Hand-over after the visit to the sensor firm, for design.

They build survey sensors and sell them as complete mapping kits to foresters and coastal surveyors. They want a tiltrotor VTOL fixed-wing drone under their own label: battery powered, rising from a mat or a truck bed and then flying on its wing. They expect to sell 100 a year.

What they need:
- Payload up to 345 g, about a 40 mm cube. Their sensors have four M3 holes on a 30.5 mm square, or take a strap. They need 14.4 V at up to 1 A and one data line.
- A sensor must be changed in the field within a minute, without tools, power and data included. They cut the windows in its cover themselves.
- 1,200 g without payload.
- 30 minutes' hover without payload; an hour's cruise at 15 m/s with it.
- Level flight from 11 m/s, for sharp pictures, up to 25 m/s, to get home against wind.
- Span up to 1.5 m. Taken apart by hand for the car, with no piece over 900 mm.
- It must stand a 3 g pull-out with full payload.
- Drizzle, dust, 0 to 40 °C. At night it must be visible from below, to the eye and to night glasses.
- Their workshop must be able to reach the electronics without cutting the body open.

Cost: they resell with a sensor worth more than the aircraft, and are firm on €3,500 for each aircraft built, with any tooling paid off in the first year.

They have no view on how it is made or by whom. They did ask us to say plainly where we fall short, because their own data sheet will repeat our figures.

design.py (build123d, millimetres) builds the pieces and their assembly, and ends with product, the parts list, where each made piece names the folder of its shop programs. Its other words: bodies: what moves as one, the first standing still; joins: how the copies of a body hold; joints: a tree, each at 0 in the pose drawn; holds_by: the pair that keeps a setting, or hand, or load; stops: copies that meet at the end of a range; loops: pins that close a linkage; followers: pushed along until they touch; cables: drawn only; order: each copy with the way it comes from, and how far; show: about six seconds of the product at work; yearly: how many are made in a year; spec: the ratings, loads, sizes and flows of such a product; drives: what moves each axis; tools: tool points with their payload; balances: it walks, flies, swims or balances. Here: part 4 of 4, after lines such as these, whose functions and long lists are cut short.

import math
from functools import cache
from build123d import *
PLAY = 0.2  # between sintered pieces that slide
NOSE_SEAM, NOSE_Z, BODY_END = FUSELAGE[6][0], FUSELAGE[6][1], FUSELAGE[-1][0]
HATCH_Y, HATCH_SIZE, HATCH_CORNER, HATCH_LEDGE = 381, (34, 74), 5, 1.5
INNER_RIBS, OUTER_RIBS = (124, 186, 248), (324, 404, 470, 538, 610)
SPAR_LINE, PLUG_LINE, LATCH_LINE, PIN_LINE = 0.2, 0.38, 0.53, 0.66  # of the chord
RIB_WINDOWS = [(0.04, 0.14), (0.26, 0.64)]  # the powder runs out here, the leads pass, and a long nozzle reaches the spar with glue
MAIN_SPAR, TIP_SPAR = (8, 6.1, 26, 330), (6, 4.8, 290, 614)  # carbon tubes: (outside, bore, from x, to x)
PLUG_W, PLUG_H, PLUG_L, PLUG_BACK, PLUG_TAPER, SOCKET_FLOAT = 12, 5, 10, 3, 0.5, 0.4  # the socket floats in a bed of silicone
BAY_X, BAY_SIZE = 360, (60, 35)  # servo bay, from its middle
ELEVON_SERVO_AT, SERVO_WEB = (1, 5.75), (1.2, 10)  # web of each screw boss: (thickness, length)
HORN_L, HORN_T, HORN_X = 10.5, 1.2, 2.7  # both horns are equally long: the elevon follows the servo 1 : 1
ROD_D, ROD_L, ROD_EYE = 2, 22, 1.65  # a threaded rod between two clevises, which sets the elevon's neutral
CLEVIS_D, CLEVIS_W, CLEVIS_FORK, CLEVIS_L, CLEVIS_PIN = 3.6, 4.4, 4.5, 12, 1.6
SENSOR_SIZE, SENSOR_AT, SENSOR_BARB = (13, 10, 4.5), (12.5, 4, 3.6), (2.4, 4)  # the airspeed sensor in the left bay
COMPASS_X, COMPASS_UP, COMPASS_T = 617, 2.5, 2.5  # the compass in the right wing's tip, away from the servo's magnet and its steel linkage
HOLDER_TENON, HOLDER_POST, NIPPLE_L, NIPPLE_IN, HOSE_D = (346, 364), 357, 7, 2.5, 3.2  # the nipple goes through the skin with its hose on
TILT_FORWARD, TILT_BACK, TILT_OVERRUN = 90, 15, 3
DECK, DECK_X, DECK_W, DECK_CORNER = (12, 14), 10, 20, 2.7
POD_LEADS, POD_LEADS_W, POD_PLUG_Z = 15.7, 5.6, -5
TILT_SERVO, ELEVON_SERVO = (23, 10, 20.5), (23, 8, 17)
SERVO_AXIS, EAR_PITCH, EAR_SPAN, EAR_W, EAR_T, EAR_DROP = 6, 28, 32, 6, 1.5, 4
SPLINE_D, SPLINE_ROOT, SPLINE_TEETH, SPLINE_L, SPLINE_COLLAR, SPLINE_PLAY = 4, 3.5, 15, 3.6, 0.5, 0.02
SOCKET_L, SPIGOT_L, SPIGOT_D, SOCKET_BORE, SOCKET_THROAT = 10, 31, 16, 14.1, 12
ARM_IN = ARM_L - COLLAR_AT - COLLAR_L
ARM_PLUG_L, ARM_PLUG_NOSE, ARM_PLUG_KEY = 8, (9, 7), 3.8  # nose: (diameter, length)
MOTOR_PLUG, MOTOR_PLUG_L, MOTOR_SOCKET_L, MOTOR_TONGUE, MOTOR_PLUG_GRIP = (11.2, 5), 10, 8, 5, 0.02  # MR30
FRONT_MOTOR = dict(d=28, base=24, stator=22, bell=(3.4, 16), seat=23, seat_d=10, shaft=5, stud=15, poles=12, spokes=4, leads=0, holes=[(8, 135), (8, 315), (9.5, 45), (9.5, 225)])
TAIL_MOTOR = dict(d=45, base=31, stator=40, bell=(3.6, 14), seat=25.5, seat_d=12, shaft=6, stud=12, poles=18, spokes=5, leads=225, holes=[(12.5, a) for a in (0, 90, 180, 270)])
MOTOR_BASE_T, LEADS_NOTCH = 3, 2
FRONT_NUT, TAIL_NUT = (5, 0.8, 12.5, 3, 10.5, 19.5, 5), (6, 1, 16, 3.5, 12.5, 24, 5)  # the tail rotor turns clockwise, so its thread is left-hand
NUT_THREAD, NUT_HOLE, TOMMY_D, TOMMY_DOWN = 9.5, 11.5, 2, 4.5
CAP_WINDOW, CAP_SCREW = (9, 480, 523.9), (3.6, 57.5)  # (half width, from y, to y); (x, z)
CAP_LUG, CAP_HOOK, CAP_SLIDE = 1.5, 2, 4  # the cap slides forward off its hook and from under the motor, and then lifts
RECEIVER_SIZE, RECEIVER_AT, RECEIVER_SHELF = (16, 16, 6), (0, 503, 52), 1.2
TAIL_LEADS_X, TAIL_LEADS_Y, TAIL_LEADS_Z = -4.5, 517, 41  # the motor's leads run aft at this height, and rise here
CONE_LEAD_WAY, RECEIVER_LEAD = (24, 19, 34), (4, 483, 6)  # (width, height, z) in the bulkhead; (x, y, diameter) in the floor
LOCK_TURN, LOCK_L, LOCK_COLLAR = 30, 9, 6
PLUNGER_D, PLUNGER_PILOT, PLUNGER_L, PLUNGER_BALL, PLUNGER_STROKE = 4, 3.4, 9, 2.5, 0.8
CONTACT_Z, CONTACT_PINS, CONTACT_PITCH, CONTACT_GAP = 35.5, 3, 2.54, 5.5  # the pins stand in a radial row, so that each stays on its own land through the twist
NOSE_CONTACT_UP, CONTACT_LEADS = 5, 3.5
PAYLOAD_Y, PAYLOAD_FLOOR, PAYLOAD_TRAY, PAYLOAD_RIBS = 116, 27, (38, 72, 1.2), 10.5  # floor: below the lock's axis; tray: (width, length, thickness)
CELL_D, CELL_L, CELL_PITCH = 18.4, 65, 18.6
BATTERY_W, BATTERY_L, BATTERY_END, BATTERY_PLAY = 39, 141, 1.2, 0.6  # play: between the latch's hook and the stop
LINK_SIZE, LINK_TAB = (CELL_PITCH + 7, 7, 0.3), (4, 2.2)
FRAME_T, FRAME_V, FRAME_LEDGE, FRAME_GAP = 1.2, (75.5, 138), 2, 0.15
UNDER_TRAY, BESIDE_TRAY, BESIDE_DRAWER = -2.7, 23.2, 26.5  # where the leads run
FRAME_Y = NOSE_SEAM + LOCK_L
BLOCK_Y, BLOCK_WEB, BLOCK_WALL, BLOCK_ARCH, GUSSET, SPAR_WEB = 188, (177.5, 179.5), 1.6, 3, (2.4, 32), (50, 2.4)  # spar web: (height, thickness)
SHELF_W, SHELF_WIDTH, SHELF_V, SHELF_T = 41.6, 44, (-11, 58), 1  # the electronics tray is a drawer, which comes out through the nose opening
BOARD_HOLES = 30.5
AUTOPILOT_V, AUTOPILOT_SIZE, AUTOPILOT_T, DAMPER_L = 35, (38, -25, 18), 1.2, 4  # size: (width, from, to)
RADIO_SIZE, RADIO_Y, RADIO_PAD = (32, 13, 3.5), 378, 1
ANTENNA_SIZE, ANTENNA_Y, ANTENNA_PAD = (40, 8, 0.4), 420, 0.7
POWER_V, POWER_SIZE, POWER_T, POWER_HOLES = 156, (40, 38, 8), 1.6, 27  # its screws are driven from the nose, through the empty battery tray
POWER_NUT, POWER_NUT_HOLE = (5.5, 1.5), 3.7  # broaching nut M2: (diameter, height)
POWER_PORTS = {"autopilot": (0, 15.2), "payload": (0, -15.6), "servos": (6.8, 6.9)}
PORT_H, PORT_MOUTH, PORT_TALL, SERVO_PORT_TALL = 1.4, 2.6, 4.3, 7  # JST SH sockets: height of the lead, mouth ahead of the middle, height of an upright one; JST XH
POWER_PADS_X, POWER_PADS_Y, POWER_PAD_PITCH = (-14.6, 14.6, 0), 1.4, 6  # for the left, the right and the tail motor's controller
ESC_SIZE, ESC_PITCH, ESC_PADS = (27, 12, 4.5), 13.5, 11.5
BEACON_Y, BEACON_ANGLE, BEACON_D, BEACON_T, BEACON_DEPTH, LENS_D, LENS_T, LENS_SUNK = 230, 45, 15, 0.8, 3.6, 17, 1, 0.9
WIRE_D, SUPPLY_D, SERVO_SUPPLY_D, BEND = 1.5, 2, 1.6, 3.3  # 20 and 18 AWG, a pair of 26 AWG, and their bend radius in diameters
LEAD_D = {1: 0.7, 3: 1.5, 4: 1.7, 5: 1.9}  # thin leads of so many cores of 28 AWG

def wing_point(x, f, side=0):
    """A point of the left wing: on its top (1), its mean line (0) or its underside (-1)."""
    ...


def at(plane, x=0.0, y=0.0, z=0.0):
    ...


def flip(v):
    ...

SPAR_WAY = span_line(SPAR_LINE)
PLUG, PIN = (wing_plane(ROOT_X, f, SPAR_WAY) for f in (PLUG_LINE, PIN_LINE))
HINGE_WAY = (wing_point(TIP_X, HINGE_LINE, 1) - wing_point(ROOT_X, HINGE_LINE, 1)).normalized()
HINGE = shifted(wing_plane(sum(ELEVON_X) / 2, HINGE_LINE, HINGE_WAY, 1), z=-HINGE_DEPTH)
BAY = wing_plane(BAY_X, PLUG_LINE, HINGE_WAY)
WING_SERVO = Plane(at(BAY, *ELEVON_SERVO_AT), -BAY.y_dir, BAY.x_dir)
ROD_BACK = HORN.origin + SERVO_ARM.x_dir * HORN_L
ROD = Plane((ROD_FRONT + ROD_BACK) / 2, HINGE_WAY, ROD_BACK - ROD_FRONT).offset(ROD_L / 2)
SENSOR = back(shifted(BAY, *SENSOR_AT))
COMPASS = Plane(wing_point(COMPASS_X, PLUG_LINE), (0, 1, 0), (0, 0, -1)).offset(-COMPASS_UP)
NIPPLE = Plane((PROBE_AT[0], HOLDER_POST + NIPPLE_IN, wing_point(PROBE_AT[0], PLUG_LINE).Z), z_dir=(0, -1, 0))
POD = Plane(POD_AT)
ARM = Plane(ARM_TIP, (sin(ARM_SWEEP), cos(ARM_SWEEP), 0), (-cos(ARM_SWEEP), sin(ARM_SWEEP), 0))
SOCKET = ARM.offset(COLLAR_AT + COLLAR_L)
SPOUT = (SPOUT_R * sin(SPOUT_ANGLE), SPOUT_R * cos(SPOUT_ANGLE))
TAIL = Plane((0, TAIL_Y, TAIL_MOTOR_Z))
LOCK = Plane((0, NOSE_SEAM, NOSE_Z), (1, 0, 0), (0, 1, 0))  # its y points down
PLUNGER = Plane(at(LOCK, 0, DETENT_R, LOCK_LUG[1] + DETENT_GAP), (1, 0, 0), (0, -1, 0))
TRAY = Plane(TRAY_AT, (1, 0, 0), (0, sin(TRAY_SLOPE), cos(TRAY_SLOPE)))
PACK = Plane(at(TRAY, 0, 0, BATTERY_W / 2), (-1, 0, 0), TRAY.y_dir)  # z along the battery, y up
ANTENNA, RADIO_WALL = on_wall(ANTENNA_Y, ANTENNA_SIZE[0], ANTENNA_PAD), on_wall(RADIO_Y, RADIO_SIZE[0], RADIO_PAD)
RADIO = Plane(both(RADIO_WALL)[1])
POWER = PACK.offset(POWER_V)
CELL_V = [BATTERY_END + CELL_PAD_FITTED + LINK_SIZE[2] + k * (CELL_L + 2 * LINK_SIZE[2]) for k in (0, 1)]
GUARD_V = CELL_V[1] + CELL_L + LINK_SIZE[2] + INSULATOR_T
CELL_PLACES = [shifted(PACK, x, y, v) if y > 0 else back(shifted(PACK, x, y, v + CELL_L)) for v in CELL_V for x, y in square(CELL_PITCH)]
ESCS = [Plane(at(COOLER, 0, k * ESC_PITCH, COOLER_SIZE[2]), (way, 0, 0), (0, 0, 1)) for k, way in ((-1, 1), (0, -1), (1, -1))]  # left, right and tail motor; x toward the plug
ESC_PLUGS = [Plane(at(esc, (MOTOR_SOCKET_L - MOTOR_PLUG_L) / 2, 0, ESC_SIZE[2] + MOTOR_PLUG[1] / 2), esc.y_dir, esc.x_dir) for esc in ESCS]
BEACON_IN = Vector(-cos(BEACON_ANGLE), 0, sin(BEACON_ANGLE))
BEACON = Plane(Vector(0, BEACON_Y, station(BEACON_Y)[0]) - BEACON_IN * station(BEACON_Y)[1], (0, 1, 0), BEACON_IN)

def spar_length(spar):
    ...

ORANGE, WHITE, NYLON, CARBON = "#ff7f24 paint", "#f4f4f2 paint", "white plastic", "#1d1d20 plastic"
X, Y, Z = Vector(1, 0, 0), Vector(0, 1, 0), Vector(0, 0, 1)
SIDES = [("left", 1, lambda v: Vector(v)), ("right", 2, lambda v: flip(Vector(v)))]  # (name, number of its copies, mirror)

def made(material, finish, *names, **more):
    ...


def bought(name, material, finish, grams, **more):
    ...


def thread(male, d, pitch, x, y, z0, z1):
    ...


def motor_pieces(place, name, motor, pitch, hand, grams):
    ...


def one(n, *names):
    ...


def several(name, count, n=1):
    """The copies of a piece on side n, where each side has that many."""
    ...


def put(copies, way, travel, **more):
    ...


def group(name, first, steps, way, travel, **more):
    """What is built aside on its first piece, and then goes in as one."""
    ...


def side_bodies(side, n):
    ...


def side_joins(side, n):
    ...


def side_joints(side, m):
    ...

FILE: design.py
def side_drives(side, n):
    return [{"joint": f"{side} tilt", "by": one(n, "Tilt servo", "Tilt servo output"), "rated": 0.1, "peak": 0.35, "speed": 500},
            {"joint": f"{side} rotor", "by": one(n, "Front motor windings", "Front motor bell"), "rated": 0.1, "peak": 0.15, "speed": 13000 * 6},
            {"joint": f"{side} elevon", "by": one(n, "Elevon servo", "Elevon servo arm"), "rated": 0.06, "peak": 0.2, "speed": 600}]


def arm_steps(side, n, m):
    """The pod's leads are fed through the leg and the tube before their contacts are pushed into the arm's plug."""
    out, tip = m(X), m(-ARM.z_dir)
    bearings = [list(rings) for rings in zip(several("Bearing inner ring", 2, n), several("Bearing outer ring", 2, n))]
    pod_steps = [put(f"Pod frame {side}-1", -out, 10), put(one(n, "Front motor base", "Front motor windings", "Front motor bell"), Z, 10), put(several("Front motor screw", 4, n), -Z, 8),
                 put(bearings[0], -out, 6), put(bearings[1], out, 30), put(f"Tilt shaft-{n}", -out, 15), put(f"Tilt shim-{n}", out, 25), put(f"Tilt circlip-{n}", out, 25),
                 put(one(n, "Tilt servo", "Tilt servo output"), out, 25), put(several("Tilt servo screw", 2, n), out, 10), put(f"Motor socket-{n}", out, 8), put(f"Motor plug-{n}", Z, 6),
                 put(f"Pod shell {side}-1", out, 35), put(several("Pod screw", 2, n), -out, 10)]
    steps = [put(f"Arm collar-{n}", -tip, 45), put(f"Collar pin-{n}", m(SOCKET.x_dir), 6), put(f"Leg {side}-1", tip, 15), *group(f"{side} pod", f"Motor bracket-{n}", pod_steps, out, 12),
             put(f"Pivot washer-{n}", -out, 5), put(f"Pivot screw-{n}", -out, 16), put(f"Arm plug-{n}", -tip, 12)]
    return [*group(f"{side} socket", f"Arm socket-{n}", [put(f"Arm receptacle-{n}", -tip, 15)], tip, 45), *group(f"{side} arm", f"Arm-{n}", steps, tip, 40), put(f"Arm screw-{n}", tip, 15)]


def wing_steps(side, n, m):
    out, up, aft, left = m(SPAR_WAY), m(BAY.z_dir), m(HINGE.y_dir), side == "left"
    clevises = [put(copy, m(ROD.z_dir) * way, 8) for name in ("Pushrod nut", "Clevis") for copy, way in zip(several(name, 2, n), (-1, 1))]
    probe = [put("Air probe-1", -Y, 25), put("Hose nipple-1", -Y, 5)]
    panel = [*[put("Compass-1", -Z, 15), put("Compass cover-1", -Z, 12), put(several("Compass screw", 2), -Z, 8)] * (not left), put(f"Winglet {side}-1", out, 15),
             *group(f"{side} elevon", f"Elevon {side}-1", [put(f"Elevon horn-{n}", m(-HINGE.z_dir), 8), put(f"Hinge strip-{n}", m(HINGE.z_dir), 3)], aft, 8),
             *group("probe", "Probe holder-1", probe, -Z, 15) * left, *[put("Airspeed sensor-1", -up, 12)] * left,
             put(one(n, "Elevon servo", "Elevon servo arm"), -up, 15), put(several("Elevon servo screw", 2, n), -up, 10),
             put(f"Servo cover {side}-1", -up, 12), put(several("Cover screw", 2, n), -up, 8),
             *group(f"{side} pushrod", f"Pushrod-{n}", clevises, -up, 10), put(several("Clevis screw", 2, n), m(HINGE_WAY), 7)]
    steps = [put(f"Main spar-{n}", -out, spar_length(MAIN_SPAR)), put(f"Tip spar-{n}", out, 50), put(one(n, "Root pin", "Wing latch", "Wing plug"), -out, 32),
             *group(f"{side} panel", f"Outer wing {side}-1", panel, out, spar_length(TIP_SPAR))]
    return [put(f"Wing socket-{n}", out, 20), *group(f"{side} wing", f"Inner wing {side}-1", steps, out, 45)]


def half_steps(side, n, m):
    return [put(one(1, f"Upper stringer {side}", f"Lower stringer {side}"), m(-X), 45), put(f"Antenna-{n}", m(-X), 5), *group(f"{side} beacon", f"Beacon board-{n}", [put(one(n, "White LED", "Infrared LED"), m(-BEACON_IN), 3)], m(-BEACON_IN), 8), put(f"Beacon lens-{n}", m(-BEACON_IN), 5)]


def block_steps(k, front, rear):
    """Four cells, glued to both sides of their separator and ringed; then the links at their two ends are welded."""
    cells = range(4 * k, 4 * k + 4)
    return [*(put(CELLS[c], UP * (2 * (c % 2) - 1), 10) for c in cells), *(put(f"Cell ring-{c + 1}", CELL_PLACES[c].z_dir, 5) for c in cells), put(front, -AFT, 5), put(rear, AFT, 5)]


AFT, UP = PACK.z_dir, TRAY.z_dir
CELLS, LINKS = several("Cell", 8), several("Cell link", 6)
CORE_STEPS = [
    put("Battery tray-1", AFT, 30), put(one(1, "Detent", "Detent ball"), Y, 18), put("Front frame-1", -Y, 5),
    *group("contacts", "Body contact board-1", [put("Spring contacts-1", -Y, 5)], -Y, 5), put(several("Body contact screw", 2), -Y, 12), put("Body ring-1", -Y, 12),
    put("Middle frame-1", AFT, 85), put("Rear frame-1", AFT, 25),
    *group("power", "Power board-1", [put(several("Power board nut", 4), AFT, 5), put("Battery socket-1", -AFT, 5)], AFT, 15), put(several("Power board screw", 4), -AFT, 15)]
CELL_STEPS = [
    *block_steps(0, "Cell bridge-1", LINKS[:2]), *group("rear cells", "Cell separator-2", block_steps(1, LINKS[2:4], LINKS[4:]), AFT, 10), put("Cell insulator-1", AFT, 5),
    *group("guard", "Protection board-1", [put("Battery plug-1", AFT, 5)], AFT, 10)]
HATCH_STEPS = [put("Cooling plate-1", Z, 12), put(several("Motor controller", 3), Z, 5), put([f"Motor socket-{k}" for k in (3, 4, 5)], Z, 5),
               *(put(f"Motor plug-{k}", esc.x_dir, 7) for k, esc in enumerate(ESCS, 3))]
NOSE_STEPS = [{"put": ["O-ring-1"], "in_place": "opened"}, put("Nose contact board-1", Y, 12), put(several("Nose contact screw", 2), Y, 10),
              put("Nose cone-1", -Y, PAYLOAD_TRAY[1] + 10), put(several("Cone screw", 3), Y, 15)]
TAIL_MOTOR_PIECES = one(1, "Tail motor base", "Tail motor windings", "Tail motor bell")
ORDER = [
    {"put": ["Body left-1"]}, *half_steps(*SIDES[0]), *group("core", "Socket block-1", CORE_STEPS, -X, 65),
    put("Boom frame-1", -X, 25), put("Tail cone-1", -X, 25), *group("right half", "Body right-1", [*half_steps(*SIDES[1]), put("Radio-1", X, 10)], -X, 65),
    *group("drawer", "Electronics tray-1", [put(several("Damper", 4), UP, 5), put("Autopilot board-1", UP, 5)], -AFT, 95), put(several("Tray screw", 2), -AFT, 8),
    put("Tail skid-1", -Z, 10), put("Satellite receiver-1", Z, 10),
    *group("tail motor", "Tail seat-1", [put(TAIL_MOTOR_PIECES, Z, 5), put(several("Tail motor screw", 4), -Z, 8)], Z, 20), put("Seat washer-1", X, 5), put("Seat screw-1", X, 22),
    {"put": ["Tail cap-1"], "path": [(Z / 8 - Y) * CAP_SLIDE, Z * 15]}, put("Cap screw-1", Y, 7),
    *[step for side in SIDES for step in arm_steps(*side)], *group("hatch", "Hatch-1", HATCH_STEPS, -Z, 25), put(several("Hatch screw", 2), -Z, 8),
    *[step for side in SIDES for step in wing_steps(*side)],
    put([*several("Front propeller", 2), "Tail propeller-1"], Z, 20), put([*several("Front nut", 2), "Tail nut-1"], Z, 12),
    *group("battery", "Battery case-1", [put("Cell pad-1", AFT, BATTERY_L), *group("cells", "Cell separator-1", CELL_STEPS, AFT, BATTERY_L), put("Battery lid-1", AFT, 20)], -AFT, BATTERY_L + 45),
    *group("nose", "Nose ring-1", NOSE_STEPS, -Y, 15, turn={"at": LOCK.origin, "axis": Y, "angle": LOCK_TURN})]


def strand(corners, offset):
    """The corners of one wire of a bundle."""
    moved = [corners[0] + offset]
    for before, here, after in zip(corners, corners[1:], [*corners[2:], corners[-1] * 2 - corners[-2]]):
        way = (here - before).normalized()
        mitre = way + (after - here).normalized()
        offset -= way * (offset.dot(mitre) / way.dot(mitre))
        moved.append(here + offset)
    return moved


def cable(d, cores, colour, corners, m=Vector, pod=None, in_pod=0):
    """A lead that runs straight between its corners and is bent round them; its last corners may lie in a pod."""
    corners = [m(Vector(corner)) for corner in corners]
    bodies = ["airframe"] * (len(corners) - in_pod) + [pod] * in_pod
    through = [[bodies[0], corners[0], (corners[1] - corners[0]).normalized()]]
    for k in range(1, len(corners) - 1):
        before, after = (corners[k] - corners[k - 1]).normalized(), (corners[k + 1] - corners[k]).normalized()
        reach = max(BEND * d * math.tan(math.radians(before.get_angle(after) / 2)), 0.8)
        through += [[bodies[k], corners[k] - before * reach, before], [bodies[k], corners[k] + after * reach, after]]
    return {"d": d, "cores": cores, "finish": f"{colour} rubber", "through": [*through, [bodies[-1], corners[-1], (corners[-1] - corners[-2]).normalized()]]}


def lead(cores, colour, corners, *more):
    return cable(LEAD_D[cores], cores, colour, corners, *more)


def on_tray(*corners):
    return [at(TRAY, *corner) for corner in corners]


PORT_V, PORT_W = AUTOPILOT_V + AUTOPILOT_SIZE[1], SHELF_W + SHELF_T + DAMPER_L + AUTOPILOT_T + PORT_H
BOARD_BACK = POWER_V + POWER_T


def from_autopilot(k):
    """Forward out of the autopilot's plug, outward and down beside the drawer; k counts from the plug's outer end."""
    u, v = 16 - 2.9 * k, PORT_V - 5.5 - 1.9 * k
    return on_tray((u, PORT_V, PORT_W), (u, v, PORT_W), (BESIDE_DRAWER, v, PORT_W), (BESIDE_DRAWER, v, 34 - 2.1 * k))


def to_boom(k):
    """The last two leads of each plug run on beside the battery, through both frames."""
    w = 23.8 - 2.3 * (k - 3)
    return [*from_autopilot(k), *on_tray((BESIDE_TRAY + 0.3, 25, w + 2), (BESIDE_TRAY + 0.3, FRAME_V[0] - 15, w), (BESIDE_TRAY + 0.3, BOARD_BACK + 11, w))]


def to_power_board():
    w = BATTERY_W / 2 + POWER_PORTS["autopilot"][1]
    return [*to_boom(3), *on_tray((2, BOARD_BACK + 11, w), (2, BOARD_BACK + PORT_TALL, w))]


def servo_supply(k):
    """From a servo socket of the power board, forward beside the battery."""
    (x, y), v, w = POWER_PORTS["servos"], BOARD_BACK + SERVO_PORT_TALL + 6 + 2 * k, 18.6 - 2.3 * k
    u, top = x + 2.5 - 5 * k, BATTERY_W / 2 + y
    return on_tray((u, BOARD_BACK + SERVO_PORT_TALL, top), (u, v, top), (BESIDE_TRAY - 1.6, v, top - 2 * k), (BESIDE_TRAY - 1.6, POWER_V - 4, w), (BESIDE_TRAY, FRAME_V[1] + 6, w), (BESIDE_TRAY, FRAME_V[0] - 6, w))


def under_battery(u):
    return [at(TRAY, u, v, UNDER_TRAY) for v in (FRAME_V[1] + 6, FRAME_V[0] - 40)]


def from_controller(plug, k):
    """Out of a controller's plug, to the corner where phase k turns along the boom."""
    ahead = plug.x_dir.dot(Y) * (k - 1) * 3.5
    return [at(plug, ahead, 0, MOTOR_PLUG_L + reach) for reach in (0, 5.6 + 1.7 * k)]


def bow(k, line, out):
    """Slack between two ribs of the inner wing, which lets the servo come out of its bay."""
    x0, x1 = INNER_RIBS[k:k + 2]
    return [wing_point(x0 + 7, line), wing_point((x0 + x1) / 2, out), wing_point(x1 - 7, line)]


def side_cables(side, n, m):
    pod, sensor_line = f"{side} pod", RIB_WINDOWS[1][1] - 0.02
    places = [SOCKET.x_dir * a + Z * b for a, b in ((-1, -1), (-1, 1), (1, 1), (1, -1))]
    way = [at(SOCKET, z=ARM_IN - ARM_PLUG_L), at(ARM, -1, 0, 20), *(at(POD, *p) for p in (
        (-16.3, 5.2, -22), (-19.7, 10.6, -5.5), (-20.4, *SPOUT), (-10.5, *SPOUT), (7, 11.5, -2), (8, 10.5, -24), (POD_LEADS, 0, -24), (POD_LEADS, 0, POD_PLUG_Z - MOTOR_SOCKET_L)))]
    in_arm = [strand(way, place * (WIRE_D + 0.1) / 2) for place in places]
    to_arm = [[at(SOCKET, z=SOCKET_L + SPIGOT_L + ahead) + place * 2.2 for ahead in (10, 0)] for place in (*places, Vector())]
    phases = [[*out, (out[1].X, HATCH_Y - 25, out[1].Z), at(TRAY, u, POWER_V + 9, UNDER_TRAY), *under_battery(u)[1:], *to_arm[k]]
              for k in range(3) for out, u in [([m(p) for p in from_controller(ESC_PLUGS[n - 1], k)], 4.2 + 1.7 * k)]]
    motor = [[at(POD, x, y, z) for x, z in ((FRONT_MOTOR["base"] / 2 - LEADS_NOTCH, DECK[1] + MOTOR_BASE_T / 2), (POD_LEADS, DECK[1] + MOTOR_BASE_T / 2), (POD_LEADS, POD_PLUG_Z + MOTOR_PLUG_L))] for y in (-1.7, 0, 1.7)]
    beacon = BEACON.offset(BEACON_DEPTH + BEACON_T)
    to_sensor = {"left": [at(SENSOR, 0, -14, 2), at(SENSOR, 0, -SENSOR_SIZE[1] / 2, 1.5)],
                 "right": [wing_point(OUTER_RIBS[2], PLUG_LINE), *(at(COMPASS, 0, -reach, COMPASS_T / 2) for reach in (25, SENSOR_SIZE[1] / 2))]}
    return [*(cable(WIRE_D, 1, "black", corners, m) for corners in phases),
            *(cable(WIRE_D, 1, "black", corners, m, pod, 4) for corners in in_arm[:3]),
            *(cable(WIRE_D, 1, "black", corners, m, pod, 3) for corners in motor),
            lead(3, "orange", [*in_arm[3][:-2], at(POD, 4, -2, -24), at(POD, 4, -2, SERVO_AXIS - TILT_SERVO[0])], m, pod, 4),
            lead(1, "orange", [*from_autopilot(0), *on_tray((30, 36, 26)), (26, 212, 31), (9, 210, 22), *to_arm[4]], m),
            cable(SERVO_SUPPLY_D, 2, "red", [*servo_supply(1), (BESIDE_TRAY, 207, 31), (11, 206, 25), *to_arm[3]], m),
            lead(3, "white", [*from_autopilot(1), *on_tray((31, 50, 24), (27, 58, 6)), at(beacon, z=6), beacon.origin], m),
            lead(5, "grey", [*from_autopilot(2), at(PLUG, -30, -2), at(PLUG, -PLUG_BACK - PLUG_L, -2)], m),
            cable(SERVO_SUPPLY_D, 2, "red", [*servo_supply(0), at(PLUG, -32, 2), at(PLUG, -PLUG_BACK - PLUG_L, 2)], m),
            lead(3, "orange", [at(PLUG, PLUG_BACK + PLUG_L), at(PLUG, 25), *bow(0, PLUG_LINE, 0.56), wing_point(OUTER_RIBS[0] + 8, PLUG_LINE), at(WING_SERVO, ELEVON_SERVO_AT[1], 0, -ELEVON_SERVO[2])], m),
            lead(4, "grey", [at(PLUG, PLUG_BACK + PLUG_L, 2.5), at(PLUG, 28, 2.5), wing_point(INNER_RIBS[0] - 10, sensor_line), wing_point(BAY_X + 3, sensor_line), *to_sensor[side]], m)]


def body_cables():
    (_, low), port, (_, receiver_y, receiver_z), cap = POWER_PORTS["payload"], POWER_T + PORT_H, RECEIVER_AT, CAP_SCREW[1] + 1
    tab, notch_at = CELL_PITCH / 2 + LINK_SIZE[1] / 2 + LINK_TAB[1], TAIL.rotated((0, 0, TAIL_MOTOR["leads"]))
    taps = [(1, 0, CELL_V[0])] + [(0, way, CELL_V[1]) for way in (-1, 1)]
    feeds = [(d, colour, x + k * POWER_PAD_PITCH / 2, at(esc, -ESC_PADS, k * 3.5 * esc.y_dir.dot(Y) * (1 if x < 0 else -1), ESC_SIZE[2]), 40 + 2.5 * row + k * 2.2 * (1 if x < 0 else -1))
             for row, (x, esc) in enumerate(zip(POWER_PADS_X, ESCS)) for k, d, colour in ((1, SUPPLY_D, "red"), (0, LEAD_D[1], "white"), (-1, SUPPLY_D, "black"))]
    radio = [at(RADIO, x, 0, RADIO_SIZE[2] + 1.2) for x in (-RADIO_SIZE[0] / 2 - 3, 2 - RADIO_SIZE[0] / 2)]
    return [*(cable(0.8, 1, "white", [at(PACK, a * r, b * r, z) for r, z in ((tab, v), (tab + 1, v + 8), (tab + 1, GUARD_V))]) for a, b, v in taps),
            *(cable(d, 1, colour, [*on_tray(*((u, v, BATTERY_W / 2 + POWER_PADS_Y) for v in (BOARD_BACK, BOARD_BACK + 16))), (pad.X, pad.Y, z), pad]) for d, colour, u, pad, z in feeds),
            *(cable(WIRE_D, 1, "black", [*out, (out[1].X, HATCH_Y + 23, out[1].Z), (u, 450, TAIL_LEADS_Z), (u, TAIL_LEADS_Y, TAIL_LEADS_Z), (u, TAIL_LEADS_Y, cap), (u, 527.5, cap), (end.X, end.Y, cap), end])
              for k in range(3) for out, u, end in [(from_controller(back_plug, k), TAIL_LEADS_X - 1.7 * (k - 1), at(notch_at, TAIL_MOTOR["base"] / 2 - 1, 1.7 * (1 - k), MOTOR_BASE_T / 2))
                                                    for back_plug in ESC_PLUGS[2:]]),
            cable(0.8, 2, "black", [at(RADIO, RADIO_SIZE[0] / 2 - 1, 2, 2), at(RADIO, RADIO_SIZE[0] / 2 + 4, 2, 3), flip(at(ANTENNA, -12, 0, ANTENNA_SIZE[2] + 0.4))]),
            cable(0.8, 2, "black", [at(RADIO, RADIO_SIZE[0] / 2 - 1, -2, 2), at(RADIO, RADIO_SIZE[0] / 2 + 4, -2, 3), (-10, 402, 52), (10, 402, 52), at(ANTENNA, -16, 0, 4), at(ANTENNA, -12, 0, ANTENNA_SIZE[2] + 0.4)]),
            lead(5, "grey", to_power_board()),
            lead(3, "white", to_power_board(), flip),
            lead(4, "grey", [*to_boom(4), (12, 400, 48), *((RECEIVER_LEAD[0], y, z) for y, z in (
                (450, TAIL_LEADS_Z), (RECEIVER_LEAD[1], TAIL_LEADS_Z), (RECEIVER_LEAD[1], receiver_z + 1.3), (receiver_y - RECEIVER_SIZE[1] / 2, receiver_z + 1.3)))]),
            lead(4, "grey", [*map(flip, to_boom(4)), *radio]),
            lead(3, "red", [at(POWER, 0, low - PORT_MOUTH, port), at(TRAY, 0, POWER_V + port, -5.2), *under_battery(0)[:1], *on_tray((0, FRAME_V[0] - 8, UNDER_TRAY)), (0, BLOCK_Y + 12, CONTACT_Z - 2), (0, BLOCK_WEB[0], CONTACT_Z - 1),
                            (CONTACT_LEADS, FRAME_Y + 4, CONTACT_Z), (CONTACT_LEADS, FRAME_Y, CONTACT_Z)]),
            cable(HOSE_D, 1, "clear", [at(SENSOR, SENSOR_SIZE[0] / 2 + 1, 0, SENSOR_SIZE[2] / 2), at(SENSOR, 16, 0, SENSOR_SIZE[2] / 2), at(NIPPLE, z=NIPPLE_L + 11), at(NIPPLE, z=NIPPLE_IN + 1)])]


product = {
    "name": "Tilt-rotor tricopter flying wing",
    "yearly": 100,
    "pieces": {
        **made("PA12", ORANGE, "Body left", "Body right", "Nose cone", "Inner wing left", "Inner wing right", "Outer wing left", "Outer wing right", "Elevon left", "Elevon right",
               "Winglet left", "Winglet right", "Servo cover left", "Servo cover right", "Tail cone", "Tail skid", "Probe holder", "Hatch", "Compass cover"),
        **made("PA12", WHITE, "Leg left", "Leg right", "Pod frame left", "Pod frame right", "Pod shell left", "Pod shell right", "Tail cap"),
        **made("PA12", NYLON, "Nose ring", "Body ring", "Socket block", "Battery tray", "Battery case", "Battery lid", "Wing latch", "Electronics tray"),
        **made("phenolic laminate", CARBON, "Front frame", "Middle frame", "Rear frame", "Boom frame", "Elevon horn"),
        **made("fabric", "#ff7f24 fabric", "Hinge strip", flexible=True),
        **made("acrylic", "clear", "Beacon lens"),
        **made("copper", "copper", "Cell link", "Cell bridge"),
        **made("foam", "black foam", "Cell pad"),
        **made("card", "#5f7f6a card", "Cell separator", "Cell insulator"),
        **made("aluminium 6063-T6", "#1a1a1c anodised aluminium", "Cooling plate"),
        **made("aluminium 6061-T6", "#e87a10 anodised aluminium", "Arm socket", "Tail seat"),
        **made("aluminium 6061-T6", "#1a1a1c anodised aluminium", "Arm collar", "Motor bracket"),
        **made("aluminium 6061-T6", "aluminium", "Front nut", "Air probe", "Hose nipple"),
        **made("aluminium 7075-T6", "aluminium", "Tilt shaft"),
        **made("FR4", "green", "Power board", "Autopilot board", "Body contact board", "Nose contact board", "Beacon board"),
        **motor_pieces("Front", "brushless outrunner motor 2207, 1100 rpm/V, 14.8 V, 18 A", FRONT_MOTOR, FRONT_NUT[1], "right", (4, 16, 13)),
        **motor_pieces("Tail", "brushless outrunner motor 4004, 380 rpm/V, 14.8 V, 12 A", TAIL_MOTOR, TAIL_NUT[1], "left", (7, 26, 20)),
        "Front propeller": bought("propeller 8 x 6 in, glass-filled nylon", "PA6-GF30", "#c3c9cd plastic", 7),
        "Tail propeller": bought("propeller 17 x 5.8 in, carbon", "carbon fibre", "#3c4046 plastic", 24),
        "Tail nut": bought("bullet propeller nut M6, left-hand", "aluminium 6061-T6", "#1a1a1c anodised aluminium", 5.4, threads=[thread(False, *TAIL_NUT[:2], 0, 0, 0, NUT_THREAD) | {"hand": "left"}]),
        "Tilt servo": bought(TILT_SERVO_NAME := "digital micro servo with plug-in lead, metal gears, 7.4 V, 0.37 N m", "aluminium 6061-T6", "black plastic", 11.5),
        "Tilt servo output": bought(TILT_SERVO_NAME, "steel C45", "steel", 0.5, threads=[thread(False, 2, 0.4, 0, 0, SPLINE_L, SPLINE_L - 5)]),
        "Elevon servo": bought(ELEVON_SERVO_NAME := "digital wing servo 8 mm with flat ears, arm and plug-in lead, metal gears, 7.4 V, 0.2 N m", "aluminium 6061-T6", "black plastic", 7.5),
        "Elevon servo arm": bought(ELEVON_SERVO_NAME, "PA6-GF30", "black plastic", 0.5),
        "Bearing inner ring": bought(BEARING_NAME := "flanged ball bearing MF106ZZ 6 x 10 x 3", "bearing steel 100Cr6", "steel", 0.3),
        "Bearing outer ring": bought(BEARING_NAME, "bearing steel 100Cr6", "steel", 0.5),
        "Tilt shim": bought("shim washer 6 x 8 x 0.2", "stainless steel 304", "steel", 0.034),
        "Tilt circlip": bought("shaft circlip DIN 471 6 x 0.7, groove 5.7 x 0.8", "spring steel", "blackened spring steel", 0.143, flexible=True),
        "Clevis": bought("clevis M2, aluminium, for an M1.6 screw", "aluminium 6061-T6", "aluminium", 0.28, threads=[
            thread(False, CLEVIS_PIN, 0.35, 0, 0, -(HORN_T + PLAY) / 2, -CLEVIS_W / 2), {"male": False, "d": ROD_D, "pitch": 0.4, "from": [CLEVIS_L, 0, 0], "to": [CLEVIS_FORK, 0, 0]}]),
        "Detent": bought(DETENT_NAME := "ball plunger M4 x 9, slot, steel, 4 to 9 N", "steel C45", "blackened steel", 0.67, threads=[thread(True, PLUNGER_D, -0.7, 0, 0, -PLUNGER_L, 0)]),
        "Detent ball": bought(DETENT_NAME, "steel C45", "steel", 0.064),
        "Arm": bought("carbon tube 14 x 12.5 x 190, cut to length, notched and drilled", "carbon fibre", CARBON, 9.2),
        "Main spar": bought("carbon tube 8 x 6.1 x 327", "carbon fibre", CARBON, 10.6),
        "Tip spar": bought("carbon tube 6 x 4.8 x 348", "carbon fibre", CARBON, 5.5),
        **{f"{row} stringer {side}": bought("carbon strip 3 x 1 x 326", "carbon fibre", CARBON, 1.5) for row in ("Upper", "Lower") for side, _, _ in SIDES},
        "Cell": bought("lithium-ion cell 18650, 3.6 V, 3 Ah, 30 A", "steel DC01", "nickel", 46),
        "Cell ring": bought("insulating ring for 18650 cells, fish paper, self-adhesive", "card", "#5f7f6a card", 0.05),
        "Protection board": bought("battery protection and balancing board 4S, 60 A, with fuse and thermistor", "FR4", "green plastic", 5),
        "Battery plug": bought("XT60 plug, female, 60 A", "PA6", "yellow plastic", 3.4),
        "Battery socket": bought("XT60 socket, male, 60 A, for boards", "PA6", "yellow plastic", 3.2),
        "Motor controller": bought("brushless motor controller 30 A, 4S, with brake and speed limit", "FR4", "black plastic", 4),
        "Radio": bought("encrypted telemetry radio module 2.4 GHz, 5 V, 1 W", "FR4", "steel", 5),
        "Antenna": bought("flexible antenna 2.4 GHz, self-adhesive", "FR4", "black plastic", 0.4),
        "White LED": bought("white LED 2835", "PA6", "#e9dc6a plastic", 0.02),
        "Infrared LED": bought("infrared LED 2835, 850 nm", "PA6", "white plastic", 0.02),
        "Satellite receiver": bought("satellite receiver with patch antenna, 5 V", "FR4", "#c9b48c plastic", 5),
        "Airspeed sensor": bought("differential pressure sensor module 500 Pa, 5 V, I2C", "FR4", "black plastic", 1),
        "Compass": bought("three-axis magnetometer module, 5 V, I2C", "FR4", "black plastic", 0.5),
        "Compass screw": bought("pan head screw M2 x 5, nylon", "PA6", "white plastic", 0.03, threads=[thread(True, 2, 0.4, 0, 0, -5, 0)]),
        "Motor plug": bought("MR30 plug, male, 3 x 30 A", "PA6", "yellow plastic", 0.7),
        "Motor socket": bought("MR30 socket, female, 3 x 30 A", "PA6", "yellow plastic", 0.8),
        "Wing plug": bought("connector 8-pin, male, 3 A", "PA6", "black plastic", 1.2),
        "Wing socket": bought("connector 8-pin, female, 3 A", "PA6", "black plastic", 1),
        "Arm plug": bought("round connector 12 mm, male, keyed, 3 x 20 A and 3 x 2 A", "PA6", "black plastic", 1.6),
        "Arm receptacle": bought("round connector 12 mm, female, keyed, 3 x 20 A and 3 x 2 A", "PA6", "black plastic", 1.4),
        "Spring contacts": bought("spring-loaded contact strip 3-pin, 2.54 mm, 6.5 mm free, 3 A, gold", "brass C360", "gold", 0.3),
        "Damper": bought("silicone damper for 3.2 mm holes", "silicone", "blue rubber", 0.13),
        "O-ring": bought("sponge cord ring 84 x 2, soft closed-cell silicone, greased", "foam", "black foam", 0.2),
        "Power board nut": bought("broaching nut M2 for circuit boards", "mild steel S235", "zinc steel", 0.33, threads=[thread(False, 2, 0.4, 0, 0, 0.1 - POWER_T, POWER_NUT[1])]),
        "Collar pin": {"bought": "ISO2338 2x4", "finish": "stainless steel"},
        "Pushrod": {"bought": "ROD M2x22", "finish": "stainless steel"},
        "Pushrod nut": {"bought": "ISO4032 M2", "finish": "stainless steel"},

        "Root pin": {"bought": "ISO2338 3x20"},
        **{name: {"bought": "TAPPING 2.2x6.5"} for name in ("Hatch screw", "Nose contact screw", "Cone screw", "Tray screw", "Cap screw", "Cover screw", "Pod screw")},
        "Elevon servo screw": {"bought": "TAPPING 2.2x4.5"},
        "Body contact screw": {"bought": "TAPPING 2.2x9.5"},
        **{name: {"bought": "ISO7380 M3x5"} for name in ("Front motor screw", "Tail motor screw")},
        "Seat screw": {"bought": "ISO7380 M3x20", "finish": "stainless steel"},
        "Seat washer": {"bought": "ISO7089 M3", "finish": "stainless steel"},
        "Arm screw": {"bought": "ISO4762 M3x12", "finish": "stainless steel"},
        "Pivot screw": {"bought": "ISO7045 M2x14", "finish": "blackened steel"},
        "Pivot washer": {"bought": "ISO7089 M2", "finish": "blackened steel"},
        "Tilt servo screw": {"bought": "ISO4762 M2x6"},
        "Power board screw": {"bought": "ISO4762 M2x12"},
        "Clevis screw": {"bought": "ISO4762 M1.6x5"},
    },
    "bodies": {
        "airframe": ["Body left-1"],
        "nose": [*one(1, "Nose cone", "Nose ring", "O-ring", "Nose contact board"), *several("Nose contact screw", 2), *several("Cone screw", 3)],
        "detent ball": ["Detent ball-1"],
        "tail rotor": one(1, "Tail motor bell", "Tail propeller", "Tail nut"),
        **{name: copies for side, n, _ in SIDES for name, copies in side_bodies(side, n).items()},
    },
    "joins": [
        *([f"{a}-1", f"{b}-1", "glue"] for a, b in [
            ("Body left", "Body right"), ("Body ring", "Front frame"), ("Front frame", "Socket block"), ("Socket block", "Battery tray"), ("Middle frame", "Battery tray"),
            ("Rear frame", "Battery tray"), ("Radio", "Body right"), ("Satellite receiver", "Tail cone"), ("Cooling plate", "Hatch"), ("Airspeed sensor", "Outer wing left"), ("Compass", "Outer wing right"),
            ("Probe holder", "Outer wing left"), ("Air probe", "Probe holder"), ("Hose nipple", "Probe holder"),
            ("Battery lid", "Battery case"), ("Cell pad", "Battery case"), ("Cell insulator", "Protection board"), ("Protection board", "Battery lid")]),
        *([f"{a}-1", f"{b}-1", "solder"] for a, b in [("Spring contacts", "Body contact board"), ("Battery socket", "Power board"), ("Battery plug", "Protection board")]),
        *([nut, "Power board-1", "press"] for nut in several("Power board nut", 4)),
        *([controller, "Cooling plate-1", "glue"] for controller in several("Motor controller", 3)),  # with heat-conducting adhesive
        *([f"Motor socket-{k + 2}", f"Motor controller-{k}", "solder"] for k in (1, 2, 3)),
        *([*one(k + 1, "Motor plug", "Motor socket"), "press"] for k in range(5)),
        *([cell, other, "glue"] for k, cell in enumerate(CELLS) for other in (f"Cell ring-{k + 1}", f"Cell separator-{k // 4 + 1}", "Battery case-1")),
        # The two blocks of four cells are welded apart, and then soldered together at their links' tabs
        *(["Cell bridge-1", cell, "weld"] for cell in CELLS[:4]),
        *([link, f"Cell-{k}", "weld"] for link, cells in zip(LINKS, ((1, 3), (2, 4), (5, 7), (6, 8), (5, 7), (6, 8))) for k in cells),
        *([link, other, "solder"] for link, other in zip(LINKS[2:], (*LINKS[:2], "Protection board-1", "Protection board-1"))),
        ["Battery case-1", "Battery tray-1", "snap"],
        *(join for side, n, _ in SIDES for join in side_joins(side, n)),
    ],
    "joints": [
        *(joint for side, _, m in SIDES for joint in side_joints(side, m)),
        {"name": "tail rotor", "type": "hinge", "on": "airframe", "moves": "tail rotor", "at": TAIL.origin, "axis": Z},
        {"name": "nose lock", "type": "hinge", "on": "airframe", "moves": "nose", "at": LOCK.origin, "axis": Y, "range": [0, LOCK_TURN], "holds_by": ["Detent ball-1", "Nose ring-1"]},
        {"name": "detent", "type": "slide", "on": "airframe", "moves": "detent ball", "at": PLUNGER.origin, "axis": Y, "range": [0, PLUNGER_STROKE]},
    ],
    "stops": [{"joint": "nose lock", "at": angle, "between": ["Nose ring-1", "Body ring-1"]} for angle in (0, LOCK_TURN)],
    "followers": [{"joint": "detent", "between": ["Detent ball-1", "Nose ring-1"], "toward": -1}],
    "loops": [{"between": [f"{side} pushrod", f"{side} elevon"], "at": m(ROD_BACK), "axis": m(HINGE_WAY)} for side, _, m in SIDES],
    # At full speed each front rotor lifts 8.7 N, and the tail rotor 11 N at the 3,600 rpm that its controller is limited to; with the largest payload, hover takes about 5.5 N from each of the three
    "drives": [*(drive for side, n, _ in SIDES for drive in side_drives(side, n)),
               {"joint": "tail rotor", "by": TAIL_MOTOR_PIECES[1:], "rated": 0.2, "peak": 0.3, "speed": 3600 * 6, "brake": True}],
    "tools": [{"on": "Nose ring-1", "at": [0, PAYLOAD_Y, NOSE_Z - PAYLOAD_FLOOR], "payload_kg": 0.345}],
    "balances": True,
    # Rails: the pack (4S2P of 30 A cells, 14.4 V, 6 Ah, good for 60 A; 53 A with every load at its peak) feeds the power board through its 60 A protection board and the XT60; pulling the pack isolates everything.
    #   Three white wires inside the pack bring the protection board the voltages between its four pairs of cells; they carry no load current.
    #   14.4 V: three 30 A controllers, a red and a black wire each; three phase wires from each one's MR30 to its motor (front 18 A through the arm's plug and an MR30 in the pod, tail 12 A);
    #   the nose's contacts (1 A, resettable fuse, ground between the supply and the data pin).
    #   7.4 V, 3 A for each side, from two converters and two JST XH plugs of the power board: a red pair to the arm's plug (tilt servo, 1.2 A) and one to the wing's plug (elevon servo, 0.8 A), then orange.
    #   5 V, 0.6 A, from the power board through the autopilot: radio (with two antenna leads), satellite receiver, two beacons, the compass in the right wing's tip,
    #   and the airspeed sensor in the left wing (a hose to the probe; its other port is open to the servo bay).
    # The autopilot commands each servo by a signal core, and each controller by a white wire by way of the power board; the motors are sensorless and brake electrically, and each servo reads its own potentiometer.
    # The controllers are soldered to the power board on the bench; all else plugs into them, and they come out with it through the hatch.
    # There is no stop button: the motors run only when armed, and a radio command cuts them.
    "cables": [*body_cables(), *(wire for side in SIDES for wire in side_cables(*side))],
    "order": ORDER,
    "show": [
        {"move": {"left rotor": 1080, "right rotor": 1080, "tail rotor": -720}, "seconds": 1.2, "steady": True},
        {"move": {"left rotor": 1800, "right rotor": 1800, "tail rotor": -1260, "left tilt": 12, "right tilt": -12}, "seconds": 0.8, "steady": True},
        {"move": {"left rotor": 3240, "right rotor": 3240, "tail rotor": -1897, "left tilt": TILT_FORWARD, "right tilt": TILT_FORWARD}, "seconds": 1.6, "steady": True},
        {"move": {"left rotor": 3960, "right rotor": 3960, "left elevon": 22, "right elevon": -22}, "seconds": 0.7, "steady": True},
        {"move": {"left rotor": 4680, "right rotor": 4680, "left elevon": -22, "right elevon": 22}, "seconds": 0.7, "steady": True},
        {"move": {"left rotor": 5760, "right rotor": 5760, "tail rotor": -2520, "left elevon": 0, "right elevon": 0, "left tilt": 0, "right tilt": 0}, "seconds": 1.4, "steady": True},
    ],
    "spec": {"size": [1300, None, None], "grams": 1200, "volts": 14.4,
             # The largest payload and one wing's lift in a 3 g pull-out, the front rotors' peak thrust, and the tail rotor's as it would be without its speed limit
             "loads": [{"on": "Nose ring-1", "newtons": 10, "way": -Z, "at": [BOARD_HOLES / 2 - 4, PAYLOAD_Y, NOSE_Z - PAYLOAD_FLOOR]}, {"on": "Outer wing left-1", "newtons": 22, "way": Z, "at": wing_point(OUTER_RIBS[0], 0.25, -1)},
                       {"on": "Front motor base-1", "newtons": 8.7, "way": Z}, {"on": "Tail motor base-1", "newtons": 15, "way": Z}]},
}
